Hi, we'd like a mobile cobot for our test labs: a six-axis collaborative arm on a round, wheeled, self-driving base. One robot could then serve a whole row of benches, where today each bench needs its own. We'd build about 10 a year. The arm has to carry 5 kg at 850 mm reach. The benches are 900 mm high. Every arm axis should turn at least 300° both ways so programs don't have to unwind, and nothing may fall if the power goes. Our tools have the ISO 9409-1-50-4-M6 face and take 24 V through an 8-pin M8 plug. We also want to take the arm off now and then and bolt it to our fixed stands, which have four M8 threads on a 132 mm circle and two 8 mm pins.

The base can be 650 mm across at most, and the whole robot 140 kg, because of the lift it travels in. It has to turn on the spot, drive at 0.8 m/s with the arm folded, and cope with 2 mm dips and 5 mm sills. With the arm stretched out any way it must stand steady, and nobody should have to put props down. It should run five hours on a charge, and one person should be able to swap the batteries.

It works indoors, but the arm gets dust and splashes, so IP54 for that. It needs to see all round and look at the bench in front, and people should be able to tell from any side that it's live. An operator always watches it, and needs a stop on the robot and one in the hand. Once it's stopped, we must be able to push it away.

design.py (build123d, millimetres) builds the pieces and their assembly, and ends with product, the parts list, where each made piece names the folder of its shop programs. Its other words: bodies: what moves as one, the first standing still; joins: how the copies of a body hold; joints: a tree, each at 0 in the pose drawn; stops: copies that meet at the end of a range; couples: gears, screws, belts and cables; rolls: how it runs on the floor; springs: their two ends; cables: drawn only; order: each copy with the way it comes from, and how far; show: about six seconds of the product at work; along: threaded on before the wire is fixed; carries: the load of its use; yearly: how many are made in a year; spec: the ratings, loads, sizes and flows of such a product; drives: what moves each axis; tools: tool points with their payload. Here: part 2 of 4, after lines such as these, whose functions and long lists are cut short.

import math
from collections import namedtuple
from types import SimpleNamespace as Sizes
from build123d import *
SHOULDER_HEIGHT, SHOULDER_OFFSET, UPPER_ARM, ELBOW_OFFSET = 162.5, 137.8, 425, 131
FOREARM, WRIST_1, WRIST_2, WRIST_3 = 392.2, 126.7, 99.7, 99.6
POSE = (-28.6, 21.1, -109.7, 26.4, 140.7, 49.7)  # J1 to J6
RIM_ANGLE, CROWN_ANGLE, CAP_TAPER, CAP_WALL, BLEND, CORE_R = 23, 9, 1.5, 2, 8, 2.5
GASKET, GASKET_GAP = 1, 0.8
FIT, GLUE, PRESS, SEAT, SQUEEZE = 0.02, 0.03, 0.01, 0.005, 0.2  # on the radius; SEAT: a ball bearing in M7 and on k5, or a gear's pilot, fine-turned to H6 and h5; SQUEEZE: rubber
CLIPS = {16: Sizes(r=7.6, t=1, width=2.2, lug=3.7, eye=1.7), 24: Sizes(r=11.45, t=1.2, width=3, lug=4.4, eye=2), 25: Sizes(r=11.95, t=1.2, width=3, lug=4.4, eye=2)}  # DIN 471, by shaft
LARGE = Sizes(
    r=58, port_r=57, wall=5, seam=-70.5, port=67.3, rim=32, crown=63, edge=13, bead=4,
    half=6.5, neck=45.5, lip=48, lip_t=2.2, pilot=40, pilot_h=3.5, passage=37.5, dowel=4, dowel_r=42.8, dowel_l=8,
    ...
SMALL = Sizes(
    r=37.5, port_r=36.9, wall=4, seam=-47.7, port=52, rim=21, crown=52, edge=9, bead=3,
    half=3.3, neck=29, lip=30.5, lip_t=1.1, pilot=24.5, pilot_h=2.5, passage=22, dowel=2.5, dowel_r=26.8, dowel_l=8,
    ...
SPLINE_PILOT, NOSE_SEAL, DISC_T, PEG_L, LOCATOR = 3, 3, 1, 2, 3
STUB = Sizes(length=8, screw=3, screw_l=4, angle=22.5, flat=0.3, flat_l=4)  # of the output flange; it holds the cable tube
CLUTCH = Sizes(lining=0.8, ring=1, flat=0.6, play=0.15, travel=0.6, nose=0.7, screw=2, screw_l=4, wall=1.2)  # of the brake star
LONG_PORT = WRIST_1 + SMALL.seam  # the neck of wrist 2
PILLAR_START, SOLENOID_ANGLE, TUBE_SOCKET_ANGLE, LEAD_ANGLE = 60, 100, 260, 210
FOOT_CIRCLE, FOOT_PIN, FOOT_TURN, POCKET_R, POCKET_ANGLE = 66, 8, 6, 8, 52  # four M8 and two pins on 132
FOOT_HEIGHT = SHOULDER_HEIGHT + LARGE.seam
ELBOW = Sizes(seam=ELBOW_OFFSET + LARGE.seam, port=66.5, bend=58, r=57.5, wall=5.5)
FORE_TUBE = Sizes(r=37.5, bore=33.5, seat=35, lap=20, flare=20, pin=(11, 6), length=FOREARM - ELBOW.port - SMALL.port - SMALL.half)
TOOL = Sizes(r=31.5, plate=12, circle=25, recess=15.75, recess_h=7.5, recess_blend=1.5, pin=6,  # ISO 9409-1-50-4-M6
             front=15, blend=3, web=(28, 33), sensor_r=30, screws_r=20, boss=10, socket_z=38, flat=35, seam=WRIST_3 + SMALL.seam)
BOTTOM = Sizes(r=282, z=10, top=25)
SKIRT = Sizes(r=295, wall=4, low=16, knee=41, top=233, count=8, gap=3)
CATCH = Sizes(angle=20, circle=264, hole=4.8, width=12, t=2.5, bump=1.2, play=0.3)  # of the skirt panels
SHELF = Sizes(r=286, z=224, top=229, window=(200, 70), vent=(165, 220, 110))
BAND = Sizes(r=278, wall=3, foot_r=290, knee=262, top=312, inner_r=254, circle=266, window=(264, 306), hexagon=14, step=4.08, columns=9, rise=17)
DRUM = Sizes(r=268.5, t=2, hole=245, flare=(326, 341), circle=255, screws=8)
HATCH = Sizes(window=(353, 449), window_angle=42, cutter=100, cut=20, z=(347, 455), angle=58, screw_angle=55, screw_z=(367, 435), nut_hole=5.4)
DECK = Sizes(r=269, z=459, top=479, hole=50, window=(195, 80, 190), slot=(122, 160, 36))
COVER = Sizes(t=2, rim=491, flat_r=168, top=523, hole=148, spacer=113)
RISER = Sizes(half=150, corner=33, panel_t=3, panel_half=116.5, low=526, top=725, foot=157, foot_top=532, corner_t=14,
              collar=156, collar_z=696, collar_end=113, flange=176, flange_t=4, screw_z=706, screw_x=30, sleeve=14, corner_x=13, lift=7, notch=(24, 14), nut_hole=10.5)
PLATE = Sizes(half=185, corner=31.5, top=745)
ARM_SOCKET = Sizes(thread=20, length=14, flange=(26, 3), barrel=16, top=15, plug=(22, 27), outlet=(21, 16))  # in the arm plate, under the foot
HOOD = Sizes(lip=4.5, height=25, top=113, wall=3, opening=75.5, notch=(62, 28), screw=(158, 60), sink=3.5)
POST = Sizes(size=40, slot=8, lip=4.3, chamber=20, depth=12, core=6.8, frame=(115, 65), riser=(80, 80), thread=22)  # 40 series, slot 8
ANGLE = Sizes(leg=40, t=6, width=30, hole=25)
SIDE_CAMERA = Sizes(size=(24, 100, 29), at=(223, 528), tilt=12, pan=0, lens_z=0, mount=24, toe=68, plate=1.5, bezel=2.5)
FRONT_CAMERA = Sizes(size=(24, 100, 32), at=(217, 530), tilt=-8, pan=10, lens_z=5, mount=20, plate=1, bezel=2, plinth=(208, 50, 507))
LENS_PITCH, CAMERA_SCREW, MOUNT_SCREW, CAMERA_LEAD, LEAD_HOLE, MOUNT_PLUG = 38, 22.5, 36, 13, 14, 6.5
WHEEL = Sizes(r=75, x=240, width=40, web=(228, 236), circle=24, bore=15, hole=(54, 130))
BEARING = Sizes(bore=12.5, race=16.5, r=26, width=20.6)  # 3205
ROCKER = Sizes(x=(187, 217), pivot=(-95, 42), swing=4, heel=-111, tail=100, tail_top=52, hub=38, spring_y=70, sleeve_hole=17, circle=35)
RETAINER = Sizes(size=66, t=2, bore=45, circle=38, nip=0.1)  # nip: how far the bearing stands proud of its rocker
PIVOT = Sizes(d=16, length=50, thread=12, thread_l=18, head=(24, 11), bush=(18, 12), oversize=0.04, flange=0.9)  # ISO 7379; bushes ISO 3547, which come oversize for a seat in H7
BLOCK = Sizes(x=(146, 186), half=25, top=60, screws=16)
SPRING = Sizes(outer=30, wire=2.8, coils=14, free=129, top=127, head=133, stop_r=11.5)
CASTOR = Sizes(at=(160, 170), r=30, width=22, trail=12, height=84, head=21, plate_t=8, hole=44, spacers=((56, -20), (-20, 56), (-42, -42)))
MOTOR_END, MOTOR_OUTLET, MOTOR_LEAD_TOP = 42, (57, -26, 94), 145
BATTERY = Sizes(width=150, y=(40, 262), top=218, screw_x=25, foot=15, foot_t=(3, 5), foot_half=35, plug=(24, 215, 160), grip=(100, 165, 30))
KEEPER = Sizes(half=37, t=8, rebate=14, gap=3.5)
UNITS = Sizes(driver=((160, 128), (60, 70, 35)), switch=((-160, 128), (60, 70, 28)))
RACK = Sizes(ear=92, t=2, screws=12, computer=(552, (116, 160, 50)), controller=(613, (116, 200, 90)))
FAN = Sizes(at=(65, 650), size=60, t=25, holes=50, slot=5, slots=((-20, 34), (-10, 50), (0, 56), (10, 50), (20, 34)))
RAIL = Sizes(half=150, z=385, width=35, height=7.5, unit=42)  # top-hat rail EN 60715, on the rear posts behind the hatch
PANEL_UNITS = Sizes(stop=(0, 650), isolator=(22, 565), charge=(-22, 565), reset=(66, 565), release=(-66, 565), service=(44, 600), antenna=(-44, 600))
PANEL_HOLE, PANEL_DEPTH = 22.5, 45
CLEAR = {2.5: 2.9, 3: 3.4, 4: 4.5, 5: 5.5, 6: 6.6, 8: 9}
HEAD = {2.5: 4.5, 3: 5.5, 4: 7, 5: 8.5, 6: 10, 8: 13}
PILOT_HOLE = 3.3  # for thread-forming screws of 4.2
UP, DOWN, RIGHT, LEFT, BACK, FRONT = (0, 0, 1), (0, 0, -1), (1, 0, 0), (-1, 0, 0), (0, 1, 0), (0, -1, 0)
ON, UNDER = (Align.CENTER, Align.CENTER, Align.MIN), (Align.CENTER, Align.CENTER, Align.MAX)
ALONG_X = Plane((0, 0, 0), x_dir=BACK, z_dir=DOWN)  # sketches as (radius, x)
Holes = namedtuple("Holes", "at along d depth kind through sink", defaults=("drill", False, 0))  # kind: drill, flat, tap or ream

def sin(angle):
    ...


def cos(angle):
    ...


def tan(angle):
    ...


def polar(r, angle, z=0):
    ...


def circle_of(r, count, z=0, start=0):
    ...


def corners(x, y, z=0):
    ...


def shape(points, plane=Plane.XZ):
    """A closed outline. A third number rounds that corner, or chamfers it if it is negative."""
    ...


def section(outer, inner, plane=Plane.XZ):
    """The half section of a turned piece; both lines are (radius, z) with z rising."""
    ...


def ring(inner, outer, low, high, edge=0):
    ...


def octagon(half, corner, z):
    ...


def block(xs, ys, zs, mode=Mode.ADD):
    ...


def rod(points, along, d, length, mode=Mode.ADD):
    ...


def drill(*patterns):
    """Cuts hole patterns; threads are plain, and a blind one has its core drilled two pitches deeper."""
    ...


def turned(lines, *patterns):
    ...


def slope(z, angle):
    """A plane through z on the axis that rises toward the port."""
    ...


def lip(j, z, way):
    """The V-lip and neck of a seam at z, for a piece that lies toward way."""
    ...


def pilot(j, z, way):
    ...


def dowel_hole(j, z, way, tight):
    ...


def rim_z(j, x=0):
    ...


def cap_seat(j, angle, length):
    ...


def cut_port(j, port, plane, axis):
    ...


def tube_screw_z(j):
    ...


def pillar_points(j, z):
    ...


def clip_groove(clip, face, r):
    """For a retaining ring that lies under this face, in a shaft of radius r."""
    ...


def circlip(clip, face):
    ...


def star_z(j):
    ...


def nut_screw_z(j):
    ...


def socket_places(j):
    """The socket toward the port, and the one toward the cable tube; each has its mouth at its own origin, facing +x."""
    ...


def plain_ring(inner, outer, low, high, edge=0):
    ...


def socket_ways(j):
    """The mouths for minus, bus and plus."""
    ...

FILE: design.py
def end_ring_lines():
    """Bonded into the forearm"""
    j, t = SMALL, FORE_TUBE
    return (pilot(j, 0, 1) + lip(j, 0, 1) + [(t.seat, j.half), (t.seat, j.half + t.lap, -0.5)],
            [(j.passage, -j.pilot_h, -0.5), (j.passage, j.half + 5), (t.seat - 3, j.half + 5), (t.seat - 3, j.half + t.lap)])


def end_ring_holes():
    t = FORE_TUBE
    return [dowel_hole(SMALL, 0, 1, True), Holes([(0, -t.seat, SMALL.half + t.pin[0])], BACK, LOCATOR + 0.04, 3, "ream", True)]


def make_end_ring():
    return turned(end_ring_lines(), *end_ring_holes())


def elbow_bend(r, past):
    """The quarter bend from J3 (z) to the forearm (x), with straight ends."""
    e = ELBOW
    with BuildPart() as piece:
        with BuildSketch(Plane.XY.offset(e.bend)):
            Circle(r)
        revolve(axis=Axis((e.bend, 0, e.bend), FRONT), revolution_arc=90)
        rod([(0, 0, e.bend)], UP, 2 * r, past)
        rod([(e.bend, 0, 0)], RIGHT, 2 * r, past)
    return piece.part


def elbow_room(past):
    e, j = ELBOW, LARGE
    with BuildPart() as room:
        add(elbow_bend(e.r - e.wall, 1))
        split(bisect_by=Plane.XY.offset(e.seam - j.half - e.wall), keep=Keep.BOTTOM)
        split(bisect_by=Plane.YZ.offset(e.port - j.half - e.wall), keep=Keep.BOTTOM)
        fillet(room.faces().filter_by(GeomType.PLANE).edges(), CORE_R)
        rod([(0, 0, e.seam - j.half - e.wall - 3)], UP, 2 * j.passage, 3 + j.half + e.wall + past)
        rod([(e.port - j.half - e.wall - 3, 0, 0)], RIGHT, 2 * j.passage, 3 + j.half + e.wall + past)
    return room.part


def elbow_holes():
    return [dowel_hole(LARGE, ELBOW.seam, -1, False), Holes([(ELBOW.port, 0, -LARGE.dowel_r)], LEFT, LARGE.dowel + 0.04, LARGE.dowel_l / 2 + 1, "ream")]


def make_elbow():
    with BuildPart() as piece:
        add(elbow_bend(ELBOW.r, 10))
        add(elbow_room(10), mode=Mode.SUBTRACT)
        cut_port(LARGE, ELBOW.seam, Plane.XZ, Axis.Z)
        cut_port(LARGE, ELBOW.port, ALONG_X, Axis.X)
        drill(*elbow_holes())
    return piece.part


def tool_body_lines():
    j, t = SMALL, TOOL
    return ([(j.r, t.front, t.blend), (j.r, t.seam - j.half, -0.3)] + lip(j, t.seam, -1),
            [(t.sensor_r + 2, t.front), (t.sensor_r + 2, t.web[0] - 3), (t.sensor_r + FIT, t.web[0] - 3, -0.5), (t.sensor_r + FIT, t.web[0]),
             (t.boss, t.web[0]), (t.boss, t.web[1]), (j.pilot, t.web[1]), (j.pilot, t.seam, -0.5)])


def tool_body_holes():
    t = TOOL
    return Sizes(top=[Holes(circle_of(t.screws_r, 3, t.web[1], 90), DOWN, CLEAR[4], t.web[1] - t.web[0], through=True), dowel_hole(SMALL, t.seam, -1, False),
                      Holes([(t.screws_r, 0, t.web[1])], DOWN, LOCATOR - 2 * PRESS, t.web[1] - t.web[0], "ream", True)],
                 side=[Holes([(0, t.flat, t.socket_z)], FRONT, 8, t.flat - SMALL.pilot + 1, "tap", True)])


TOOL_FLAT = 12


def make_tool_body():
    t = TOOL
    with BuildPart() as piece:
        revolve(section(*tool_body_lines()), Axis.Z)
        block((-SMALL.r, SMALL.r), (t.flat, SMALL.r), (t.socket_z - TOOL_FLAT / 2, t.socket_z + TOOL_FLAT / 2), Mode.SUBTRACT)
        drill(*tool_body_holes().top, *tool_body_holes().side)
    return piece.part


def tool_plate_lines():
    t = TOOL
    return ([(t.r, 0, -0.8), (t.r, t.plate, -0.3)],
            [(t.recess, 0, -0.5), (t.recess, t.recess_h, t.recess_blend), (0, t.recess_h), (0, t.plate - 2.5), (t.boss + FIT, t.plate - 2.5), (t.boss + FIT, t.plate, -0.4)])


def tool_plate_holes():
    t = TOOL
    return Sizes(face=[Holes(circle_of(t.circle, 4, 0, 45), UP, 10, 0.4, "flat"), Holes(circle_of(t.circle, 4, 0.4, 45), UP, 6, t.plate - 0.4, "tap", True),
                       Holes([(0, t.circle, 0)], UP, t.pin, 7, "ream")],
                 back=[Holes(circle_of(t.screws_r, 3, t.plate, 30), DOWN, 4, 8, "tap"), Holes([(t.screws_r, 0, t.plate)], DOWN, LOCATOR - 2 * PRESS, 5, "ream")])


def make_tool_plate():
    return turned(tool_plate_lines(), *tool_plate_holes().face, *tool_plate_holes().back)


def make_force_sensor():
    t = TOOL
    through = circle_of(t.screws_r, 3, t.web[0], 30)
    return turned(([(t.boss, t.plate - 2, -0.4), (t.boss, t.plate), (t.sensor_r, t.plate), (t.sensor_r, t.web[0], -0.6)], [(0, t.plate - 2), (0, t.web[0])]),
                  Holes(through, DOWN, CLEAR[4], 20), Holes(through, DOWN, 7.5, 6), Holes(circle_of(t.screws_r, 3, t.web[0], 90), DOWN, 4, 9),
                  *[Holes([(t.screws_r, 0, z)], along, LOCATOR + 0.04, 5) for z, along in ((t.plate, UP), (t.web[0], DOWN))])


def make_tool_socket():
    return turned(([(4, -10), (4, 0), (5, 0), (5, 2), (4, 2), (4, 8, -0.6)], [(0, -10), (0, 5), (2.8, 5), (2.8, 8)]))


def both(points):
    """Points of the rear battery, and the same turned half round."""
    return points + [(-x, -y, z) for x, y, z in points]


def mirrored(points):
    """Points of the right drive unit, and their match on the left."""
    return points + [(-x, y, z) for x, y, z in points]


def castor_bolts(z):
    return [(across * (CASTOR.at[0] + x), along * (CASTOR.at[1] + y), z) for across, along, _ in corners(1, 1) for x, y in CASTOR.spacers]


def catch_holes(t):
    return Holes([polar(CATCH.circle, 360 / SKIRT.count * k + angle) for k in range(SKIRT.count) for angle in (-CATCH.angle, CATCH.angle)], UP, CATCH.hole, t, through=True)


def battery_screws(z):
    return both([(way * BATTERY.screw_x, BATTERY.y[1] + BATTERY.foot / 2, z) for way in (-1, 1)])


def keeper_screws(z):
    return both([(BATTERY.screw_x, 0, z)])


def block_screws(z, y=ROCKER.pivot[0]):
    return [(sum(BLOCK.x) / 2, y + way * BLOCK.screws, z) for way in (-1, 1)]


def spring_at(z):
    return mirrored([(sum(ROCKER.x) / 2, ROCKER.spring_y, z)])


def bottom_outline():
    with BuildSketch() as outline:
        Circle(BOTTOM.r)
        with Locations(*corners(*CASTOR.at)):
            Circle(CASTOR.hole, mode=Mode.SUBTRACT)
        with Locations((WHEEL.x, 0), (-WHEEL.x, 0)):
            RectangleRounded(*WHEEL.hole, 10, mode=Mode.SUBTRACT)  # with room to draw the wheel off its pilot
    return outline.sketch


def bottom_holes():
    t = BOTTOM.top - BOTTOM.z
    return [Holes(corners(*POST.frame) + mirrored(block_screws(0)), UP, CLEAR[8], t, through=True, sink=18.2), catch_holes(t),
            Holes(battery_screws(0) + keeper_screws(0), UP, 6, t, "tap", True), Holes(castor_bolts(0) + spring_at(0), UP, 8, t, "tap", True)]


def plate(outline, t, *patterns):
    with BuildPart() as piece:
        extrude(outline, t)
        drill(*patterns)
    return piece.part


def make_bottom_plate():
    return plate(bottom_outline(), BOTTOM.top - BOTTOM.z, *bottom_holes())


def keeper_holes():
    return [Holes(keeper_screws(0), UP, CLEAR[6], KEEPER.t, through=True)]


def make_battery_keeper():
    """The inner feet of both batteries slide under its rebates; an outer foot is too thick for them, so no battery goes in backward."""
    k = KEEPER
    side = [(k.half - k.rebate, 0), (k.half - k.rebate, k.gap), (k.half, k.gap), (k.half, k.t)]
    return plate(shape(side + [(-y, z) for y, z in side[::-1]], Plane.YZ.offset(-BATTERY.foot_half)), 2 * BATTERY.foot_half, *keeper_holes())


def post_section():
    p, half = POST, POST.size / 2
    side = [(p.slot / 2, half), (p.slot / 2, half - p.lip), (p.chamber / 2, half - p.lip), (p.chamber / 2, half - p.lip - 2.5), (p.slot / 2 + 0.8, half - p.depth)]
    side = [(half, half - 2), (half - 2, half)] + side + [(-x, y) for x, y in side[::-1]]
    return [(round(x * cos(a) - y * sin(a), 2), round(x * sin(a) + y * cos(a), 2)) for a in (0, 90, 180, 270) for x, y in side]


def post_holes(length):
    return [Holes([(0, 0, 0)], UP, 8, POST.thread, "tap", True), Holes([(0, 0, length)], DOWN, 8, POST.thread, "tap", True)]


def post(length):
    return plate(shape(post_section(), Plane.XY), length, Holes([(0, 0, 0)], UP, POST.core, length), *post_holes(length))


FRAME_POST, RISER_POST = DECK.z - BOTTOM.top, RISER.top - DECK.top


def make_frame_post(): return post(FRAME_POST)
def make_riser_post(): return post(RISER_POST)


def bracket_holes():
    a = ANGLE
    return [Holes([(a.hole, 0, 0)], BACK, 6, a.t, "tap", True), Holes([(0, a.hole, 0)], RIGHT, CLEAR[6], a.t, through=True)]


def make_shelf_bracket():
    a = ANGLE
    return plate(shape([(0, 0), (a.leg, 0), (a.leg, a.t), (a.t, a.t), (a.t, a.leg), (0, a.leg)], Plane.XY.offset(-a.width / 2)), a.width, *bracket_holes())


def make_t_nut():
    with BuildPart() as piece:
        block((-POST.lip - 4.5, -POST.lip), (-10, 10), (-7, 7))
        block((-POST.lip, -1), (-10, 10), (-POST.slot / 2 + 0.1, POST.slot / 2 - 0.1))
        drill(Holes([(0, 0, 0)], LEFT, 6, 10))
    return piece.part


def unit_screws(unit, z=0):
    (x, y), (_, width, _) = unit
    return [(x, y + way * (width / 2 + 6), z) for way in (1, -1)]


def shelf_screws(z):
    return corners(POST.frame[0] + POST.size / 2 + ANGLE.hole, POST.frame[1], z)


def shelf_window():
    return shape([(x, y, 10) for x, y, _ in corners(SHELF.window[0] / 2, SHELF.window[1] / 2)], Plane.XY)


def shelf_outline():
    with BuildSketch() as outline:
        Circle(SHELF.r)
        add(shelf_window(), mode=Mode.SUBTRACT)
        with Locations((0, SHELF.vent[0]), (0, -SHELF.vent[0])):  # ways for the air, over the batteries
            RectangleRounded(*SHELF.vent[1:], 25, mode=Mode.SUBTRACT)
        with Locations(*corners(*POST.frame)):
            Rectangle(POST.size + 1, POST.size + 1, mode=Mode.SUBTRACT)
    return outline.sketch


def shelf_holes():
    t = SHELF.top - SHELF.z
    tapped = [p for unit in vars(UNITS).values() for p in unit_screws(unit)] + circle_of(BAND.circle, SKIRT.count)
    return [Holes(shelf_screws(0), UP, CLEAR[6], t, through=True), catch_holes(t), Holes(tapped, UP, 4, t, "tap", True)]


def make_shelf():
    return plate(shelf_outline(), SHELF.top - SHELF.z, *shelf_holes())


def deck_slot():
    """The way from the rail up to the rear panel."""
    y, length, width = DECK.slot
    return shape([(u, y + v, 10) for u, v, _ in corners(length / 2, width / 2)], Plane.XY)


def deck_outline():
    with BuildSketch() as outline:
        Circle(DECK.r)
        Circle(DECK.hole, mode=Mode.SUBTRACT)
        add(deck_slot(), mode=Mode.SUBTRACT)
        with PolarLocations(DECK.window[0], 4):  # ways for the air, and to the screws of the camera mounts
            RectangleRounded(*DECK.window[1:], 25, mode=Mode.SUBTRACT)
    return outline.sketch


def deck_holes():
    t = DECK.top - DECK.z
    return [Holes(corners(*POST.frame) + corners(*POST.riser), UP, CLEAR[8], t, through=True),
            Holes(circle_of(DRUM.circle, DRUM.screws, 0, 22.5) + corners(COVER.spacer, COVER.spacer), UP, 5, t, "tap", True)]


def make_deck():
    return plate(deck_outline(), DECK.top - DECK.z, *deck_holes())


def collar_screws(z):
    return corners(RISER.half - 60, (RISER.collar + RISER.flange) / 2 + 1, z)

def arm_plate_holes():
    t = PLATE.top - RISER.top
    posts = corners(*POST.riser, t)
    return Sizes(top=[Holes(posts, DOWN, CLEAR[8], t, through=True), Holes(posts, DOWN, 14, 9, "flat"), Holes(circle_of(FOOT_CIRCLE, 4, t, FOOT_TURN + 45), DOWN, 8, t, "tap", True),
                      Holes(circle_of(FOOT_CIRCLE, 2, t, FOOT_TURN), DOWN, FOOT_PIN - 2 * PRESS, 13, "ream"), Holes(corners(*HOOD.screw, t), DOWN, 4.8, t, through=True),
                      Holes([(0, 0, t)], DOWN, ARM_SOCKET.thread, t, "tap", True)],
                 under=[Holes(collar_screws(0), UP, 5, 11, "tap"), Holes(corners(*HOOD.screw), UP, 9, HOOD.sink, "flat")])


def make_arm_plate():
    return plate(octagon(PLATE.half, PLATE.corner, 0), PLATE.top - RISER.top, *arm_plate_holes().top, *arm_plate_holes().under)


def sleeve_lines(r, bore, length):
    return [(r, 0, -0.5), (r, length, -0.5)], [(bore, 0), (bore, length)]


CASTOR_SPACER, COVER_SPACER = sleeve_lines(10, 4.5, CASTOR.height - BOTTOM.top), sleeve_lines(6, 2.75, COVER.top - COVER.t - DECK.top)


def make_castor_spacer(): return turned(CASTOR_SPACER)
def make_cover_spacer(): return turned(COVER_SPACER)


# ---------------------------------------------------------------- running gear
def castor_outline():
    with BuildSketch() as outline:
        Polygon(*CASTOR.spacers, align=None)
        offset(amount=12)
        Circle(6.5, mode=Mode.SUBTRACT)
        with Locations(*CASTOR.spacers):
            Circle(CLEAR[8] / 2, mode=Mode.SUBTRACT)
    return outline.sketch


def make_castor_plate():
    return plate(castor_outline(), CASTOR.plate_t)


def make_castor_stem():
    top = CASTOR.height
    return turned(([(10, top - 16), (10, top - 8), (CASTOR.head, top - 8, 2), (CASTOR.head, top), (6, top), (6, top + 25, -1)], [(0, top - 16), (0, top + 25)]))


def make_castor_fork():
    c, top = CASTOR, CASTOR.height - 8.05
    with BuildPart() as piece:
        extrude(shape([(-15, top), (-15, top - 14), (c.trail - 8, c.r - 8, 5), (c.trail + 9, c.r - 8, 5), (c.trail, top)], Plane.YZ), c.width / 2 + 3, both=True)
        block((-c.width / 2 - 0.3, c.width / 2 + 0.3), (-40, 60), (0, top - 14), Mode.SUBTRACT)
        rod([(0, 0, top)], DOWN, 2 * c.head, 12)
        drill(Holes([(0, 0, top)], DOWN, 20.1, 8))
        rod([(-c.width / 2 - 5, c.trail, c.r)], RIGHT, 8, c.width + 10)
    return piece.part


def make_castor_wheel():
    c = CASTOR
    return turned(([(c.r, -c.width / 2, 5), (c.r, c.width / 2, 5)], [(4.05, -c.width / 2), (4.05, c.width / 2)]))


def rocker_outline():
    """As (y, z). The tail meets the bottom plate when the wheel hangs."""
    k, (y, z) = ROCKER, ROCKER.pivot
    tail, top = z - (z - BOTTOM.top - (k.tail - y) * sin(k.swing)) / cos(k.swing), WHEEL.r + k.hub
    return [(k.tail, tail), (k.tail, k.tail_top, 2), (k.hub, k.tail_top, 10), (k.hub, top, 10), (3 - k.hub, top, 10), (k.heel, z + 16, 8), (k.heel, BOTTOM.top + 2)]


BEARING_FACE = ROCKER.x[1] + RETAINER.nip
WHEEL_BEARING = BEARING_FACE - BEARING.width


def rocker_holes(side=1):
    """Of the right rocker, or with side -1 of the left."""
    k, (inner, outer), t = ROCKER, [side * x for x in ROCKER.x], ROCKER.x[1] - ROCKER.x[0]
    inward, outward = (-side, 0, 0), (side, 0, 0)
    around = lambda r, x, start: [(x, u, WHEEL.r + v) for u, v, _ in circle_of(r, 4, 0, start)]
    return Sizes(outer=[Holes([(outer, *k.pivot)], inward, PIVOT.bush[0], t, "ream", True), Holes(around(RETAINER.circle, outer, 45), inward, 4, 8, "tap")],
                 inner=[Holes(around(k.circle, inner, 45), outward, 5, 14, "tap")],
                 top=[Holes([spring_at(k.tail_top)[side < 0]], DOWN, k.sleeve_hole, k.tail_top - BOTTOM.top - 8, through=True)],
                 bores=[Holes([(outer, 0, WHEEL.r)], inward, 44, t), Holes([(outer, 0, WHEEL.r)], inward, 2 * (BEARING.r - SEAT), BEARING.width - RETAINER.nip, sink=2 * BEARING.r + 1),
                        Holes([(inner, 0, WHEEL.r)], outward, 50.1, 4)])


def make_rocker():
    return plate(shape(rocker_outline(), Plane.YZ.offset(ROCKER.x[0])), ROCKER.x[1] - ROCKER.x[0], *[h for side in vars(rocker_holes()).values() for h in side])


def make_left_rocker():
    with BuildPart() as piece:
        add(make_rocker())
        mirror(about=Plane.YZ, mode=Mode.REPLACE)
    return piece.part


def retainer_outline():
    with BuildSketch() as outline:
        RectangleRounded(RETAINER.size, RETAINER.size, 6)
        Circle(RETAINER.bore / 2, mode=Mode.SUBTRACT)
        with Locations(*circle_of(RETAINER.circle, 4, 0, 45)):
            Circle(CLEAR[4] / 2, mode=Mode.SUBTRACT)
    return outline.sketch


def make_bearing_retainer():
    """It clamps the outer ring of the wheel's bearing against the shoulder in the rocker."""
    return plate(retainer_outline(), RETAINER.t)


PIVOT_HEAD = ROCKER.x[1] + 1


def block_holes():
    """The pivot's shoulder lies in a bored seat, so that its thread is not bent."""
    (back, face), z, floor = BLOCK.x, ROCKER.pivot[1], PIVOT_HEAD - PIVOT.length
    return Sizes(side=[Holes([(face, 0, z)], LEFT, PIVOT.d, face - floor, "flat", sink=PIVOT.d + 1), Holes([(floor, 0, z)], LEFT, PIVOT.thread, floor - back, "tap", True)],
                 under=[Holes(block_screws(BOTTOM.top, 0), UP, 8, 18, "tap")])


def make_pivot_block():
    with BuildPart() as piece:
        block(BLOCK.x, (-BLOCK.half, BLOCK.half), (BOTTOM.top, BLOCK.top))
        drill(*block_holes().side, *block_holes().under)
    return piece.part


def make_pivot_bush():
    (d, length), flange, bore = PIVOT.bush, PIVOT.head[0] / 2, PIVOT.d / 2
    r = (d + PIVOT.oversize) / 2
    return turned(([(r, -length, -0.3), (r, 0), (flange, 0), (flange, PIVOT.flange)], [(bore, -length), (bore, PIVOT.flange, -0.3)]))


def wheel_ring(outer):
    b = BEARING
    return plain_ring(*((b.race + 0.05, b.r) if outer else (b.bore, b.race)), WHEEL_BEARING, BEARING_FACE, 1)


AXLE_END, AXLE_FLANGE, KEY, MOTOR_SHAFT_R = WHEEL_BEARING - 5, WHEEL.web[0] - 7.5, 5, 7


def axle_lines(stock=0):
    journal, flange, shoulder = BEARING.bore + SEAT + stock, WHEEL.web[0], BEARING.race - 0.5
    return ([(journal, AXLE_END, -0.8), *clip_groove(CLIPS[25], WHEEL_BEARING, journal), (journal, BEARING_FACE), (shoulder, BEARING_FACE), (shoulder, AXLE_FLANGE), (32, AXLE_FLANGE, -0.5), (32, flange, -0.5),
             (WHEEL.bore - FIT, flange), (WHEEL.bore - FIT, flange + 6, -0.8)], [(MOTOR_SHAFT_R + 0.01, AXLE_END, -0.5), (MOTOR_SHAFT_R + 0.01, flange + 6)])


def axle_holes():
    return [Holes(circle_of(WHEEL.circle, 4, WHEEL.web[0], 45), DOWN, 6, WHEEL.web[0] - AXLE_FLANGE, "tap", True)]


KEYWAY = MOTOR_SHAFT_R + 2.3  # DIN 6885


def make_axle():
    with BuildPart() as piece:
        revolve(section(*axle_lines()), Axis.Z)
        block((0, KEYWAY), (-KEY / 2, KEY / 2), (AXLE_END, WHEEL.web[1]), Mode.SUBTRACT)
        drill(*axle_holes())
    return piece.part


def make_circlip():
    return circlip(CLIPS[25], WHEEL_BEARING)


def make_wheel():
    w, (low, high) = WHEEL, (WHEEL.x - WHEEL.width / 2, WHEEL.x + WHEEL.width / 2)
    return turned(([(w.r, low, 4), (w.r, high, 4)], [(52, low), (52, w.web[0]), (w.bore, w.web[0], -0.8), (w.bore, w.web[1]), (52, w.web[1]), (52, high)]),
                  Holes(circle_of(w.circle, 4, w.web[1], 45), DOWN, CLEAR[6], 8))


def make_gearmotor():
    face = ROCKER.x[0]
    with BuildPart() as piece:
        rod([(0, 0, MOTOR_END)], UP, 57, 80)
        rod([(0, 0, face)], DOWN, 60, face - MOTOR_END - 80)
        with BuildSketch(Plane.XY.offset(face)):
            RectangleRounded(62, 62, 5)
        extrude(amount=-8)
        rod([(0, 0, face)], UP, 50, 3)
        along, across, top = MOTOR_OUTLET
        block((WHEEL.r - top, 0), (across - 5, across + 5), (along - 10, along + 10))  # outlet of its cable
        drill(Holes(circle_of(ROCKER.circle, 4, face, 45), DOWN, CLEAR[5], 8), Holes([(0, 0, face + 3)], DOWN, 2 * MOTOR_SHAFT_R + 0.1, 25),
              Holes([(0, 0, face - 11.95)], DOWN, 30.1, 10.1))
    return piece.part


def make_gearmotor_shaft():
    with BuildPart() as piece:
        rod([(0, 0, ROCKER.x[0] - 22)], UP, 2 * MOTOR_SHAFT_R, 57)
        rod([(0, 0, ROCKER.x[0] - 22)], UP, 30, 10)
        block((0, KEYWAY - 0.3), (-KEY / 2 + 0.01, KEY / 2 - 0.01), (AXLE_END + 1, AXLE_END + 22))
    return piece.part


def spring_sleeve_lines():
    """Its shoulder stops the rocker's tail when the wheel has risen by its travel."""
    s, k, foot = SPRING, ROCKER, BOTTOM.top
    stop = round(k.pivot[1] + (k.tail_top - k.pivot[1]) / cos(k.swing) + (k.spring_y + s.stop_r - k.pivot[0]) * tan(k.swing), 2)
    return ([(6.5, foot, -0.5), (6.5, stop), (s.stop_r, stop), (s.stop_r, s.top), (s.outer / 2 + 1, s.top), (s.outer / 2 + 1, s.head, -0.5)], [(4.25, foot), (4.25, s.head)])


def make_spring_sleeve():
    return turned(spring_sleeve_lines())


def make_rocker_spring():
    return plain_ring(SPRING.outer / 2 - SPRING.wire, SPRING.outer / 2, 0, SPRING.top - ROCKER.tail_top)


def make_shoulder_screw():
    p, (head, height), shank = PIVOT, PIVOT.head, PIVOT.d / 2 - FIT
    tip = -p.length - p.thread_l
    return turned(([(p.thread / 2, tip, -0.8), (p.thread / 2, -p.length), (shank, -p.length), (shank, 0), (head / 2, 0), (head / 2, height, -0.8)], [(0, tip), (0, 5), (4.2, 5), (4.2, height)]))


# ---------------------------------------------------------------- covers of the base
def make_skirt_panel():
    s, c, half = SKIRT, CATCH, 180 / SKIRT.count
    with BuildPart() as piece:
        outline = section([(BOTTOM.r + 3.5, s.low), (s.r, s.knee - 8, 25), (s.r, s.top, 1.5)],
                          [(BOTTOM.r + 0.5, s.low), (BOTTOM.r + 0.5, BOTTOM.top), (s.r - s.wall, s.knee - 6), (s.r - s.wall, s.top)], Plane.XZ.rotated((0, 0, -half)))
        revolve(outline, Axis.Z, 2 * half)
        for way in (-1, 1):
            with Locations(Rot(0, 0, way * half)):
                block((0, 2 * s.r), (-s.gap / 2, s.gap / 2), (s.knee, s.top), Mode.SUBTRACT)
                block((0, 2 * s.r), (-0.2, 0.2), (0, s.top), Mode.SUBTRACT)
        # Tongues on the bottom plate and just under the shelf, whose cones snap into holes; the panel bears no load, and is prised off at its gaps
        for z, away, play, root in ((BOTTOM.top, 1, 0, BOTTOM.r + 3), (SHELF.z, -1, c.play, s.r - 3)):
            tip = c.circle - 4
            tongue = [(tip + 1, 0), (root, 0), (root, root - BOTTOM.r - 1 + c.t), (BOTTOM.r + 1, c.t), (tip, c.t), (tip, 1)]
            for angle in (-c.angle, c.angle):
                extrude(shape([(r, z + away * (play + h)) for r, h in tongue], Plane.XZ.rotated((0, 0, angle))), c.width / 2, both=True)
                with Locations(Plane(polar(c.circle, angle, z + away * play), z_dir=(0, 0, -away))):
                    Cone(c.hole / 2 + play - FIT, c.hole / 2 - c.bump - FIT, c.bump + play, align=ON)
    return piece.part


def make_light_band():
    """A quarter, with two windows; the ring is parted between windows"""
    b, middle, inside = BAND, sum(BAND.window) / 2, BAND.r - BAND.wall
    with BuildPart() as piece:
        revolve(shape([(b.inner_r, SHELF.top), (b.foot_r, SHELF.top), (b.foot_r, SKIRT.top + 3, 4), (b.r, b.knee - 6, 20), (b.r, b.top), (inside + 0.5, b.top),
                       (inside + 0.5, b.top + 6, -0.5), (inside - 2, b.top + 6), (inside - 2, b.top - 2), (inside, b.top - 4), (inside, b.knee - 7), (b.foot_r - b.wall, SKIRT.top + 2),
                       (b.foot_r - b.wall, SKIRT.top), (b.inner_r + b.wall, SKIRT.top), (b.inner_r + b.wall, middle + 8), (b.inner_r, middle + 8)]), Axis.Z, 90)
        side, cut = b.hexagon / 2 / cos(30), b.window[1] - middle
        whole = [polar(side, 30 + 60 * k)[:2] for k in range(6)]
        upper = [(b.hexagon / 2, cut), (-b.hexagon / 2, cut), (-b.hexagon / 2, b.rise - side / 2), (0, b.rise - side), (b.hexagon / 2, b.rise - side / 2)]
        cells = [(whole, k) for k in range(1 - b.columns, b.columns, 2)]
        cells += [([(u, way * v) for u, v in upper], k) for way in (1, -1) for k in range(-b.columns, b.columns + 1, 2)]
        faces = [shape(cell, Plane(polar(inside - 1, a, middle), x_dir=polar(1, a + 90), z_dir=polar(1, a)))
                 for centre in (22.5, 67.5) for cell, k in cells for a in [centre + k * b.step / 2]]
        extrude(faces, b.wall + 3, mode=Mode.SUBTRACT)
        drill(Holes([polar(b.circle, centre, SKIRT.top) for centre in (22.5, 67.5)], DOWN, CLEAR[4], SKIRT.top - SHELF.top))
    return piece.part


DIFFUSER = Sizes(r=BAND.r - BAND.wall - 0.1, t=2, top=BAND.top - 4.5, arc=89.5)


def make_diffuser():
    with BuildPart() as piece:
        revolve(ring(DIFFUSER.r - DIFFUSER.t, DIFFUSER.r, SKIRT.top, DIFFUSER.top), Axis.Z, DIFFUSER.arc)
    return piece.part


def make_light_strip():
    r, middle = BAND.inner_r + BAND.wall, sum(BAND.window) / 2
    with BuildPart() as piece:
        revolve(ring(r, r + 2, middle - 5, middle + 5), Axis.Z, 357)
    return piece.part


def drum_lines():
    d, lean = DRUM, DRUM.t * tan(16)
    return ([(BAND.r, BAND.top), (BAND.r, d.flare[0], 26), (d.r, d.flare[1], 20), (d.r, DECK.z, 2 * d.t), (d.hole, DECK.z)],
            [(BAND.r - d.t, BAND.top), (BAND.r - d.t, d.flare[0] - lean, 26 - d.t), (d.r - d.t, d.flare[1] - lean, 20 + d.t), (d.r - d.t, DECK.z - d.t, d.t), (d.hole, DECK.z - d.t)])


def hatch_screws(r):
    """At the back; their z points outward."""
    return [Plane(polar(r, angle, z), z_dir=polar(1, angle)) for angle in (90 - HATCH.screw_angle, 90 + HATCH.screw_angle) for z in HATCH.screw_z]


def drum_holes():
    return [Holes(circle_of(DRUM.circle, DRUM.screws, DECK.z, 22.5), DOWN, CLEAR[5], DRUM.t, through=True),
            *[Holes([tuple(p.origin)], tuple(-p.z_dir), HATCH.nut_hole, DRUM.t + 0.1, through=True) for p in hatch_screws(DRUM.r)]]


WINDOW_R = DRUM.r + HATCH.cutter / 2 - HATCH.cut


def make_drum():
    low, high = HATCH.window
    with BuildPart() as piece:
        revolve(section(*drum_lines()), Axis.Z)
        with BuildSketch(Plane.XY.offset(low)):  # way to the electrics
            with BuildLine() as path:
                CenterArc((0, 0), WINDOW_R, 90 - HATCH.window_angle, 2 * HATCH.window_angle)
            SlotArc(path.wire(), HATCH.cutter)
        extrude(amount=high - low, mode=Mode.SUBTRACT)
        drill(*drum_holes())
    return piece.part


def make_hatch():
    """Over the drum's window"""
    with BuildPart() as piece:
        revolve(Rot(0, 0, 90 - HATCH.angle) * ring(DRUM.r, DRUM.r + DRUM.t, *HATCH.z), Axis.Z, 2 * HATCH.angle)
        drill(*[Holes([p.origin], p.z_dir, CLEAR[4], 2 * DRUM.t) for p in hatch_screws(DRUM.r - 1)])
    return piece.part


COVER_SLOPE = math.degrees(math.atan2(COVER.top - COVER.rim, DECK.r - COVER.flat_r))


def cover_z(r):
    return COVER.top - (r - COVER.flat_r) * tan(COVER_SLOPE)


def cover_lines():
    c, t = COVER, COVER.t
    return ([(DECK.r, DECK.top), (DECK.r, c.rim, 2 * t), (c.flat_r, c.top, 2 * t), (c.hole, c.top)],
            [(DECK.r - t, DECK.top), (DECK.r - t, c.rim - t * tan(45 - COVER_SLOPE / 2), t), (c.flat_r - t * tan(COVER_SLOPE / 2), c.top - t, t), (c.hole, c.top - t)])


def under_cover():
    return shape([(0, DECK.top - 20), (DECK.r, DECK.top - 20), (DECK.r, COVER.rim), (COVER.flat_r, COVER.top), (0, COVER.top)])


def camera_plan(c):
    return Pos(c.at[0] + c.size[0], 0, 0) * Rot(0, 0, c.pan) * Pos(-c.size[0], 0, 0)


def camera_place(c):
    """The middle of the camera's back; it looks along x."""
    return camera_plan(c) * Pos(0, 0, c.at[1]) * Rot(0, c.tilt, 0)


def on_cover(c, behind, across, turn=0):
    """A plane on the cover's outside, behind a camera, its z square to the cone."""
    x, y, _ = (camera_plan(c) * Pos(-behind, across)).position
    r, angle = math.hypot(x, y), math.degrees(math.atan2(y, x)) + turn
    return Plane(polar(r, angle, cover_z(r)), z_dir=polar(sin(COVER_SLOPE), angle, cos(COVER_SLOPE)))


def mount_screws(c, turn=0):
    return [on_cover(c, c.mount / 2 + (4 if c is SIDE_CAMERA else -2), y, turn) for y in (-MOUNT_SCREW, MOUNT_SCREW)]


CAMERAS = ((SIDE_CAMERA, 0), (SIDE_CAMERA, 180), (SIDE_CAMERA, 90), (FRONT_CAMERA, 270))  # the third looks backward


def cover_holes():
    screws = [Holes([tuple(p.origin + p.z_dir * 0.1)], tuple(-p.z_dir), 4.8, COVER.t + 0.3, through=True) for c, turn in CAMERAS for p in mount_screws(c, turn)]
    leads = [Holes([tuple(p.origin + p.z_dir * 0.1)], tuple(-p.z_dir), LEAD_HOLE, COVER.t + 0.3, through=True) for c, turn in CAMERAS for p in [on_cover(c, CAMERA_LEAD, 0, turn)]]
    return [Holes(corners(COVER.spacer, COVER.spacer, COVER.top), DOWN, CLEAR[5], COVER.t, through=True)] + screws + leads


def make_deck_cover():
    return turned(cover_lines(), *cover_holes())


def camera_mount(c):
    _, width, height = c.size
    place, top = camera_place(c), height / 2 - (0 if c is SIDE_CAMERA else 3)
    with BuildPart() as piece:
        if c is SIDE_CAMERA:
            outline = [(-width / 2 - c.toe, -33.5), (width / 2 + c.toe, -33.5), (width / 2, -3.5, 12), (width / 2, top, 5), (-width / 2, top, 5), (-width / 2, -3.5, 12)]
        else:
            outline = [(-width / 2 + 5, -32), (width / 2 - 5, -32), (width / 2 - 5, top), (-width / 2 + 5, top)]
        extrude(shape(outline, Plane(place * Plane.YZ.location)), -c.mount)
        if c is SIDE_CAMERA:
            fillet(piece.faces().sort_by(Axis(place.position, Plane(place).x_dir))[0].edges().sort_by(Axis.Z)[1:], 3)
        extrude(shape([(-c.mount, -40), (1, -40), (1, top + 0.01), (-c.mount, top + 0.01, 11)], Plane(place * Plane.XZ.location)), width, both=True, mode=Mode.INTERSECT)
        if c is FRONT_CAMERA:
            x, r, z = c.plinth
            with BuildPart() as plinth:
                rod([(x, 0, z)], DOWN, 2 * r, 16)
                fillet(plinth.edges().sort_by(Axis.Z)[-1], 2)
        revolve(under_cover(), Axis.Z, mode=Mode.SUBTRACT)
        screws = [(place * Pos(0, y, 0)).position for y in (-CAMERA_SCREW, CAMERA_SCREW)]
        back = -Plane(place).x_dir
        drill(Holes(screws, back, CLEAR[3], c.mount), Holes([p + back * 8 for p in screws], back, MOUNT_PLUG, c.mount))
        for p in mount_screws(c):
            drill(Holes([p.origin - p.z_dir], p.z_dir, PILOT_HOLE, 14))
        with Locations(place):  # way for the lead
            block((-min(c.mount - 1.5, 19), 0), (-LEAD_HOLE / 2, LEAD_HOLE / 2), (-45, 5), Mode.SUBTRACT)
    return piece.part


def make_side_mount(): return camera_mount(SIDE_CAMERA)
def make_front_mount(): return camera_mount(FRONT_CAMERA)


def lens_points(c):
    return [(c.size[0] - 1, y, c.lens_z) for y in (-LENS_PITCH, 0, LENS_PITCH)]


def camera(c):
    depth, width, height = c.size
    with BuildPart() as piece:
        with BuildSketch(Plane.YZ):
            RectangleRounded(width, height, 4)
        extrude(amount=depth - c.plate)
        fillet(piece.faces().sort_by(Axis.X)[-1].edges(), 1.5)
        with BuildSketch(Plane.YZ.offset(depth - c.plate)):  # front plate
            RectangleRounded(width - 2 * c.bezel, height - 2 * c.bezel, 3)
        extrude(amount=c.plate)
        if c is SIDE_CAMERA:
            with BuildSketch(Plane.XY.offset(height / 2)):  # vents
                with Locations((5.5, -1.75), (9, 1.75), (12.5, -1.75)):
                    with GridLocations(0, 7, 1, 11):
                        Rectangle(2, 4.5)
            extrude(amount=-1, mode=Mode.SUBTRACT)
        drill(Holes(lens_points(c), RIGHT, 10, 1), Holes([(0, y, 0) for y in (-CAMERA_SCREW, CAMERA_SCREW)], RIGHT, 3, 6))
    return piece.part


def make_lens():
    return turned(([(5, 0), (5, 1, -0.3)], [(0, 0), (0, 0.7), (2, 0.7), (2.3, 1)]))


CORNER_R = (2 * RISER.half - RISER.corner) * cos(45)


def corner_section(play=0):
    """As (across, outward): a bevelled strip whose bevels carry the panels."""
    face, t = RISER.corner * cos(45) - RISER.panel_t / cos(45) + play / 2, RISER.corner_t
    half = [(face, play), (face + t - 2 + play, 2 - t), (face + t - 2 + play, -t - play)]
    return [(round(u, 2), w) for u, w in half] + [(-round(u, 2), w) for u, w in half[::-1]]


def corner_holes():
    return [Holes([(u, 0, RISER.screw_z) for u in (-RISER.corner_x, RISER.corner_x)], FRONT, 8, RISER.corner_t, "tap", True)]


def make_riser_corner():
    return plate(shape(corner_section(), Plane.XY.offset(RISER.low)), RISER.top - RISER.low, *corner_holes())


def corner_place(angle):
    return Rot(0, 0, angle) * Pos(0, CORNER_R, 0)


def fan_screws(z):
    return [(way * (FAN.at[0] + d), FAN.at[1] + d, z) for way in (1, -1) for d in (-FAN.holes / 2, FAN.holes / 2)]


def panel_outline(kind):
    """As (x, z). With their collar off, front and rear panel are lifted out of their groove by a finger notch, and come away"""
    r, top = RISER, RISER.top - (0 if kind == "side" else RISER.lift)
    with BuildSketch() as outline:
        with Locations((0, (r.low + top) / 2)):
            Rectangle(2 * r.panel_half, top - r.low)
        if kind != "side":
            with Locations((0, top)):
                RectangleRounded(r.notch[0], 2 * r.notch[1], 5, mode=Mode.SUBTRACT)
        if kind == "rear":  # switches, sockets and air outlets
            with Locations(*vars(PANEL_UNITS).values()):
                Circle(PANEL_HOLE / 2, mode=Mode.SUBTRACT)
            with Locations(*fan_screws(0)):
                Circle(CLEAR[4] / 2, mode=Mode.SUBTRACT)
            for dx, length in FAN.slots:
                with Locations((FAN.at[0] + dx, FAN.at[1]), (dx - FAN.at[0], FAN.at[1])):
                    SlotOverall(length, FAN.slot, rotation=90, mode=Mode.SUBTRACT)
    return outline.sketch


def panel_holes():
    """For the clinch nuts."""
    return Holes([(x, RISER.screw_z, 0) for x in (-RISER.screw_x, RISER.screw_x)], UP, RISER.nut_hole, RISER.panel_t, through=True)


def make_front_panel(): return plate(panel_outline("front"), RISER.panel_t, panel_holes())
def make_rear_panel(): return plate(panel_outline("rear"), RISER.panel_t, panel_holes())
def make_side_panel(): return plate(panel_outline("side"), RISER.panel_t)


def riser_octagon(half, z):
    """The riser's outline, grown evenly to this half width."""
    return octagon(half, RISER.corner + (half - RISER.half) * (2 - 1 / cos(45)), z)


def make_riser_foot():
    r = RISER
    with BuildPart() as piece:
        extrude(riser_octagon(r.foot, r.foot_top), -30)
        revolve(under_cover(), Axis.Z, mode=Mode.SUBTRACT)
        extrude(octagon(r.half - 9, 68, r.foot_top), -30, mode=Mode.SUBTRACT)
        with BuildPart(mode=Mode.SUBTRACT):  # groove for panels and corners
            extrude(riser_octagon(r.half + 0.3, r.low), 10)
            extrude(riser_octagon(r.half - r.panel_t - 0.3, r.low), 10, mode=Mode.SUBTRACT)
            for angle in range(45, 360, 90):
                extrude(shape(corner_section(0.3), Plane(corner_place(angle) * Pos(0, 0, r.low))), 10)
        drill(Holes(corners(COVER.spacer, COVER.spacer, r.foot_top), DOWN, CLEAR[5], 12))
    return piece.part


def collar_bolts(angle):
    """Places of the six button screws of the rear collar, turned by angle."""
    r, face = RISER, Rot(-90, 0, 0)
    return ([Rot(0, 0, angle) * Pos(x, r.collar, r.screw_z) * face for x in (-r.screw_x, r.screw_x)]
            + [corner_place(angle + turn) * Pos(u, r.collar - r.half, r.screw_z) * face for turn in (-45, 45) for u in (-r.corner_x, r.corner_x)])


def make_riser_collar():
    r = RISER
    with BuildPart() as piece:
        extrude(riser_octagon(r.collar, r.top), r.collar_z - r.top)
        extrude(octagon(r.flange, PLATE.corner, r.top), -r.flange_t)
        extrude(riser_octagon(r.half, r.top), r.collar_z - r.top, mode=Mode.SUBTRACT)
        split(bisect_by=Plane((0, r.collar_end, 0), z_dir=BACK))
        for place in collar_bolts(0):
            drill(Holes([place.position], -Plane(place).z_dir, r.sleeve - 0.04, r.collar - r.half))
        drill(Holes(collar_screws(r.top)[:2], DOWN, CLEAR[5], r.flange_t))
    return piece.part


HOOD_BUILD = Rot(0, 0, 45) * Rot(90, 0, 0)  # it is sintered standing across the build room


def make_hood():
    h, p = HOOD, PLATE
    with BuildPart() as piece:
        for wall, mode in ((0, Mode.ADD), (h.wall, Mode.SUBTRACT)):
            with BuildPart(mode=mode):
                extrude(octagon(p.half - wall, p.corner - wall / 2, 0), h.lip - wall * 0.7)
                loft([octagon(p.half - wall, p.corner - wall / 2, h.lip - wall * 0.7), octagon(h.top - wall / 2, 1, h.height - wall)], ruled=True)
                if wall:  # collar round the opening, ribs and bosses
                    rod([(0, 0, 0)], UP, 2 * (h.opening + wall), h.height, Mode.SUBTRACT)
                    rod([(h.notch[0], 0, 0)], UP, 2 * (h.notch[1] + wall), h.height, Mode.SUBTRACT)
                    rod(corners(*h.screw), UP, 12, h.height, Mode.SUBTRACT)
                    for side in (-h.screw[1], h.screw[1]):
                        block((-p.half, p.half), (side - 1, side + 1), (0, h.height), Mode.SUBTRACT)
                        block((side - 1, side + 1), (-p.half, p.half), (0, h.height), Mode.SUBTRACT)
        drill(Holes([(0, 0, 0)], UP, 2 * h.opening, h.height), Holes([(h.notch[0], 0, 0)], UP, 2 * h.notch[1], h.height), Holes(corners(*h.screw), UP, PILOT_HOLE, 9.5))
    with BuildPart() as standing:
        add(HOOD_BUILD * piece.part)
    return standing.part


# ---------------------------------------------------------------- bought electrics
def make_battery():
    b, (inner, outer), (plug, plug_y, plug_z), (grip, grip_z, grip_depth) = BATTERY, BATTERY.y, BATTERY.plug, BATTERY.grip
    with BuildPart() as piece:
        with BuildSketch(Plane.XY.offset(BOTTOM.top)):
            with Locations((0, (inner + outer) / 2)):
                RectangleRounded(b.width, outer - inner, 12)
        extrude(amount=b.top - BOTTOM.top)
        for ys, t in zip(((inner - b.foot, inner), (outer, outer + b.foot)), b.foot_t):
            block((-b.foot_half, b.foot_half), ys, (BOTTOM.top, BOTTOM.top + t))
        chamfer(piece.edges().filter_by(Axis.X).group_by(Axis.Y)[0].sort_by(Axis.Z)[-1], 1.5)
        block((-b.width / 2 - plug, -b.width / 2), (plug_y, outer - 12), (plug_z - 20, plug_z + 20))
        hollow = [(0, 0), (0, 28), (8, 28), (8, 43, 4), (grip_depth, 43, 4), (grip_depth, 0, 4)]  # the grip, to draw and carry it by
        extrude(shape([(outer - u, grip_z + v, *edge) for u, v, *edge in hollow], Plane.YZ), grip / 2, both=True, mode=Mode.SUBTRACT)
        drill(Holes(battery_screws(BOTTOM.top)[:2], UP, CLEAR[6], b.foot_t[1]))
    return piece.part


RACK_Y = -POST.riser[1] - POST.size / 2


def rack_screws(unit):
    low, (_, _, height) = unit
    return [(x, RACK_Y, z) for z in (low + RACK.screws, low + height - RACK.screws) for x in (-POST.riser[0], POST.riser[0])]


def rack_unit(unit):
    low, (width, depth, height) = unit
    with BuildPart() as piece:
        block((-width / 2, width / 2), (RACK_Y, RACK_Y + depth), (low, low + height))
        block((-RACK.ear, RACK.ear), (RACK_Y - RACK.t, RACK_Y), (low, low + height))
        with BuildSketch(Plane.XY.offset(low + height)):  # cooling ribs on its top
            with Locations((0, RACK_Y + depth / 2)):
                with GridLocations(10, 0, 11, 1):
                    Rectangle(5, depth - 20)
        extrude(amount=-4, mode=Mode.SUBTRACT)
        drill(Holes(rack_screws(unit), FRONT, CLEAR[6], RACK.t))
    return piece.part


def make_arm_socket():
    s, (flange, t) = ARM_SOCKET, ARM_SOCKET.flange
    return turned(([(s.thread / 2, -s.length, -1), (s.thread / 2, 0), (flange / 2, 0), (flange / 2, t), (s.barrel / 2, t), (s.barrel / 2, s.top, -0.5)], [(0, -s.length), (0, s.top)]))


def make_arm_plug():
    """An angled plug; its coupling nut screws on the socket's barrel."""
    s, (d, top), (z, reach) = ARM_SOCKET, ARM_SOCKET.plug, ARM_SOCKET.outlet
    with BuildPart() as piece:
        revolve(section([(d / 2, s.flange[1] + 2, -0.5), (d / 2, top, 3)], [(s.barrel / 2, s.flange[1] + 2), (s.barrel / 2, s.top), (0, s.top), (0, top)]), Axis.Z)
        rod([(0, 0, z)], FRONT, 11, reach)
    return piece.part


def unit_box(unit):
    (x, y), (length, width, height) = unit
    screws = unit_screws(unit, SHELF.top)
    with BuildPart() as piece:
        with BuildSketch(Plane.XY.offset(SHELF.top)):
            with Locations((x, y)):
                RectangleRounded(length, width, 3)
        extrude(amount=height)
        with BuildSketch(Plane.XY.offset(SHELF.top)):
            with Locations(*[p[:2] for p in screws]):
                Rectangle(14, 14)
        extrude(amount=2)
        with BuildSketch(Plane.XY.offset(SHELF.top + height)):  # cooling ribs on its flanks; the sockets are on top
            with Locations((x, y - width / 2), (x, y + width / 2)):
                with GridLocations(10, 0, int(length / 10) - 1, 1):
                    Rectangle(5, 4)
        extrude(amount=10 - height, mode=Mode.SUBTRACT)
        drill(Holes(screws, UP, CLEAR[4], 2))
    return piece.part


def make_fan():
    with BuildPart() as piece:
        with BuildSketch():
            RectangleRounded(FAN.size, FAN.size, 4)
            Circle(FAN.size / 2 - 2, mode=Mode.SUBTRACT)
            Circle(13)
            with PolarLocations(20, 7):
                Rectangle(17, 4)
        extrude(amount=FAN.t)
        drill(Holes(corners(FAN.holes / 2, FAN.holes / 2), UP, CLEAR[4], FAN.t))
    return piece.part

def make_rail():
    half, h = RAIL.width / 2, RAIL.height
    side = [(half - 4, 0), (half - 4, h - 1), (half, h - 1), (half, h), (half - 5, h), (half - 5, 1)]
    return plate(shape(side + [(-y, z) for y, z in side[::-1]], Plane.YZ.offset(-RAIL.half)), 2 * RAIL.half, Holes(mirrored([(POST.frame[0], 0, 0)]), UP, CLEAR[6], 1))


def rail_unit(unit):
    (_, width, height), half, h = unit, RAIL.width / 2, RAIL.height
    side = [(half, h), (half, h - 1), (half - 0.6, h - 1), (half + 1, h - 4), (RAIL.unit, h - 4), (RAIL.unit, h + height * 0.7), (30, h + height * 0.7), (30, h + height)]
    return plate(shape(side + [(-y, z) for y, z in side[::-1]], Plane.YZ.offset(-width / 2)), width)


def panel_unit(head):
    """Its head outside the panel, its shank of M22 and the contacts behind."""
    return turned(([(11, -PANEL_DEPTH), (11, 0)] + head, [(0, -PANEL_DEPTH), (0, head[-1][1])]))


def grommet(hole, t):
    """Lines a hole of this outline in a plate that lies under z = 0."""
    with BuildPart() as piece:
        for grow, low, high, mode in ((3, 0, 1.5, Mode.ADD), (SQUEEZE, -t, 0, Mode.ADD), (-2, -t, 1.5, Mode.SUBTRACT)):
            with BuildSketch(Plane.XY.offset(low)):
                add(hole)
                offset(amount=grow)
            extrude(amount=high - low, mode=mode)
    return piece.part


def make_panel_nut():
    return plain_ring(11, 15, -5, 0, 0.5)


# ---------------------------------------------------------------- standard parts
def keyed_head(head, shank, length, key, depth):
    with BuildPart() as piece:
        revolve(shape([(0, -length), (shank * 0.38, -length), (shank / 2, shank * 0.12 - length)] + head + [(0, head[-1][1])]), Axis.Z)
        with BuildSketch(Plane.XY.offset(head[-1][1])):
            RegularPolygon(key / 2, 6, major_radius=False)
        extrude(amount=-depth, mode=Mode.SUBTRACT)
    return piece.part


def cap_screw(d, length):
    return keyed_head([(d / 2, 0), (HEAD[d] / 2, 0), (HEAD[d] / 2, d * 0.9), (HEAD[d] * 0.45, d)], d, length, {2.5: 2, 3: 2.5, 4: 3, 5: 4, 6: 5, 8: 6}[d], d * 0.55)


def button_screw(d, length):
    r, h = {4: 3.8, 5: 4.75, 6: 5.25, 8: 7}[d], d * 0.55
    return keyed_head([(d / 2, 0), (r, 0), (r, h * 0.15), (r * 0.9, h * 0.42), (r * 0.7, h * 0.76), (r * 0.44, h)], d, length, {4: 2.5, 5: 3, 6: 4, 8: 5}[d], h * 0.6)


def sunk_screw(d, length):
    return keyed_head([(d / 2, -d * 0.62), (d * 1.12, 0)], d, length, {6: 4, 8: 5}[d], d * 0.4)


def tapping_screw(length):
    return turned(([(0.4, -length), (2.1, 3.36 - length), (2.1, 0), (4, 0), (4, 2), (2.6, 3.5)], [(0, -length), (0, 1.6), (1.6, 3.5)]))


def set_screw(d, length):
    return keyed_head([(d / 2, 0)], d, length, {2: 0.9, 3: 1.5}[d], 1.5)


def hex_nut(d, flats, height):
    with BuildPart() as piece:
        with BuildSketch():
            RegularPolygon(flats / 2, 6, major_radius=False)
            Circle(d / 2, mode=Mode.SUBTRACT)
        extrude(amount=height)
    return piece.part


def clinch_nut(d, shank, sunk, body, height):
    return turned(([(shank / 2, -sunk), (shank / 2, 0), (body / 2, 0), (body / 2, height)], [(d / 2, -sunk), (d / 2, height)]))


def dowel(d, length):
    return plain_ring(0, d / 2, 0, length, d / 8)


# ---------------------------------------------------------------- places
def port_place(port):
    return Pos(port, 0, 0) * Rot(0, 90, 0)


FOOT_AT = Pos(0, 0, PLATE.top) * Rot(0, 0, FOOT_TURN)
J1 = FOOT_AT * Pos(0, 0, SHOULDER_HEIGHT) * Rot(0, 0, POSE[0] - 90)
J2 = J1 * port_place(SHOULDER_OFFSET) * Rot(0, 0, -90 - POSE[1])
J3 = J2 * Pos(UPPER_ARM, 0, 0) * Rot(0, 0, 180)
ELBOW_AT = J3 * Pos(0, 0, -ELBOW_OFFSET) * Rot(0, 0, 180 - POSE[2])
J4 = ELBOW_AT * Pos(FOREARM, 0, 0) * Rot(0, 180, 0)
J5 = J4 * Rot(0, 0, POSE[3]) * Pos(0, 0, -WRIST_1) * Rot(0, -90, 0)
J6 = J5 * Rot(0, 0, POSE[4]) * Pos(0, 0, -WRIST_2) * Rot(0, -90, 0)
TOOL_AT = J6 * Rot(0, 0, POSE[5]) * Pos(0, 0, -WRIST_3)
# Seams, their z into the piece with the pilot: the three joint outputs first, then the ends of the tubes.
LARGE.seams = [FOOT_AT * Pos(0, 0, FOOT_HEIGHT), J1 * port_place(LARGE.port), ELBOW_AT * Pos(0, 0, ELBOW.seam),
               J2 * port_place(LARGE.port), J3 * port_place(LARGE.port), ELBOW_AT * port_place(ELBOW.port)]
SMALL.seams = [J5 * port_place(LONG_PORT), J6 * port_place(SMALL.port), TOOL_AT * Pos(0, 0, TOOL.seam), J4 * port_place(SMALL.port)]
LARGE.joints, SMALL.joints = [J1, J2, J3], [J4, J5, J6]
for joint in (LARGE, SMALL):
    joint.outputs = [seam * Pos(0, 0, -joint.seam) for seam in joint.seams[:3]]
    joint.halves = [seam * Rot(0, 0, turn) for seam in joint.seams for turn in (0, 180)]

HERE, FLIP = [Pos()], Rot(180, 0, 0)
SIDES, QUARTERS = [Rot(0, 0, 0), Rot(0, 0, 180)], [Rot(0, 0, 90 * k) for k in range(4)]
AXLES = [side * Pos(0, 0, WHEEL.r) * Rot(0, 90, 0) for side in SIDES]
PIVOTS = [Pos(0, *ROCKER.pivot) * side * Rot(0, 90, 0) for side in SIDES]
CASTORS = [Pos(p) for p in corners(*CASTOR.at)]
CASTOR_PLATES = [at * Pos(0, 0, CASTOR.height + CASTOR.plate_t / 2) * turn for at, turn in zip(CASTORS, (Rot(), Rot(0, 180, 0), Rot(0, 0, 180), FLIP))]
BRACKETS = [Pos(x + math.copysign(POST.size / 2, x), y, SHELF.z) * Rot(0, 0, 0 if x > 0 else 180) * Rot(-90, 0, 0) for x, y, _ in corners(*POST.frame)]
MOUNTS = [Rot(0, 0, turn) for _, turn in CAMERAS]
CAMERAS_AT = [mount * camera_place(c) for mount, (c, _) in zip(MOUNTS, CAMERAS)]
PANELS = [quarter * Pos(0, RISER.panel_t - RISER.half, 0) * Rot(90, 0, 0) for quarter in QUARTERS]
SWITCHES = [PANELS[2] * Pos(*at, RISER.panel_t) for at in vars(PANEL_UNITS).values()]
RAIL_Y = POST.frame[1] + POST.size / 2
RAIL_AT = Pos(0, RAIL_Y, RAIL.z) * Rot(-90, 0, 0)
# On the faces of posts, x outward and y along the slot
RAIL_NUTS = [Plane(p, x_dir=BACK, z_dir=RIGHT).location for p in mirrored([(POST.frame[0], RAIL_Y, RAIL.z)])]
COMPUTER_NUTS, CONTROLLER_NUTS = [[Plane(p, x_dir=FRONT, z_dir=LEFT).location for p in rack_screws(unit)] for unit in (RACK.computer, RACK.controller)]


def put(piece, frames, places=HERE):
    """A copy at each place in each frame."""
    return [frame * (place if isinstance(place, Location) else Pos(place)) * piece for frame in frames for place in places]


def flipped(points):
    return [Pos(p) * FLIP for p in points]


def cap_screw_places(j, length):
    return [cap_seat(j, angle, size) for angle, size in j.cap_screws if size == length]


def bearing_places(j):
    return [(0, 0, j.front), (0, 0, j.back[0])]


def gasket_place(j):
    return [slope(rim_z(j), RIM_ANGLE).location * Pos(0, 0, (GASKET_GAP - GASKET) / 2)]


def clamp_screw_place(j):
    return [Pos(j.clamp_x, j.clamp_seat, 0) * Rot(-90, 0, 0)]


def brake_place(j, z=0):
    return [polar(j.pin_r, SOLENOID_ANGLE, z)]


def phase_place(j, z):
    return [Rot(0, 0, LEAD_ANGLE) * Pos(j.lead_r, 0, z)]


def lining_places(j):
    return [(0, 0, j.collar), (0, 0, star_z(j) + j.star_t)]


def tube_screw_place(j):
    return [Rot(0, 0, STUB.angle) * Pos(j.tube_r - STUB.flat + STUB.screw_l, 0, tube_screw_z(j)) * Rot(0, 90, 0)]


def nut_screw_place(j):
    return [Pos(0, j.journal + CLUTCH.screw_l, nut_screw_z(j)) * Rot(-90, 0, 0)]


def plug_places(j):
    return [place * Pos(mouth) for place in socket_places(j) for mouth in socket_ways(j)]


def pillar_places(j):
    return [Pos(p) * Rot(0, 0, PILLAR_START + 120 * k) for k, p in enumerate(pillar_points(j, j.back[1]))]


if __name__ == "__main__":
    assembly = Compound(children=[
        Pos(0, 0, BOTTOM.z) * make_bottom_plate(),  # Bottom plate-1
        *put(make_frame_post(), HERE, corners(*POST.frame, BOTTOM.top)),  # Frame post
        *put(sunk_screw(8, 35), HERE, flipped(corners(*POST.frame, BOTTOM.z + 0.15))),  # Post screw
        *put(make_battery(), SIDES),  # Battery
        *put(cap_screw(6, 16), HERE, battery_screws(BOTTOM.top + BATTERY.foot_t[1])),  # Battery screw
        Pos(0, 0, BOTTOM.top) * make_battery_keeper(),  # Battery keeper-1
        *put(button_screw(6, 16), HERE, keeper_screws(BOTTOM.top + KEEPER.t)),  # Battery keeper screw
        *put(make_castor_spacer(), HERE, castor_bolts(BOTTOM.top)),  # Castor spacer
        *put(make_castor_plate(), CASTOR_PLATES, [(0, 0, -CASTOR.plate_t / 2)]),  # Castor plate
        *put(cap_screw(8, 80), HERE, castor_bolts(CASTOR.height + CASTOR.plate_t)),  # Castor bolt
        *put(make_castor_stem(), CASTORS),  # Castor stem
        *put(make_castor_fork(), CASTORS),  # Castor fork
        *put(make_castor_wheel(), CASTORS, [Pos(0, CASTOR.trail, CASTOR.r) * Rot(0, 90, 0)]),  # Castor wheel
        *put(hex_nut(12, 18, 10.8), CASTORS, [(0, 0, CASTOR.height + CASTOR.plate_t)]),  # Castor nut
        *put(make_pivot_block(), [Pos(0, ROCKER.pivot[0], 0)], SIDES),  # Pivot block
        *put(sunk_screw(8, 30), HERE, flipped(mirrored(block_screws(BOTTOM.z + 0.15)))),  # Block screw
        *put(make_shoulder_screw(), PIVOTS, [(0, 0, PIVOT_HEAD)]),  # Pivot screw
        Pos() * make_rocker(),  # Rocker-1
        Pos() * make_left_rocker(),  # Left rocker-1
        *put(make_pivot_bush(), PIVOTS, [(0, 0, ROCKER.x[1])] + flipped([(0, 0, ROCKER.x[0])])),  # Pivot bush
        *put(make_rocker_spring(), HERE, spring_at(ROCKER.tail_top)),  # Rocker spring
        *put(make_spring_sleeve(), HERE, spring_at(0)),  # Spring sleeve
        *put(cap_screw(8, 120), HERE, spring_at(SPRING.head)),  # Spring bolt
        *put(wheel_ring(True), AXLES),  # Wheel bearing outer ring
        *put(wheel_ring(False), AXLES),  # Wheel bearing inner ring
        *put(make_bearing_retainer(), AXLES, [(0, 0, BEARING_FACE)]),  # Bearing retainer
        *put(button_screw(4, 8), AXLES, circle_of(RETAINER.circle, 4, BEARING_FACE + RETAINER.t, 45)),  # Keeper screw
        *put(make_axle(), AXLES),  # Axle
        *put(make_circlip(), AXLES),  # Circlip
        *put(make_wheel(), AXLES),  # Wheel
        *put(cap_screw(6, 16), AXLES, circle_of(WHEEL.circle, 4, WHEEL.web[1], 45)),  # Wheel screw
        *put(make_gearmotor(), AXLES),  # Gearmotor
        *put(make_gearmotor_shaft(), AXLES),  # Gearmotor shaft
        *put(cap_screw(5, 20), AXLES, flipped(circle_of(ROCKER.circle, 4, ROCKER.x[0] - 8, 45))),  # Gearmotor screw
        *put(make_shelf_bracket(), BRACKETS),  # Shelf bracket
        *put(make_t_nut(), [at * Pos(0, ANGLE.hole, 0) for at in BRACKETS] + RAIL_NUTS + COMPUTER_NUTS + CONTROLLER_NUTS),  # T-nut
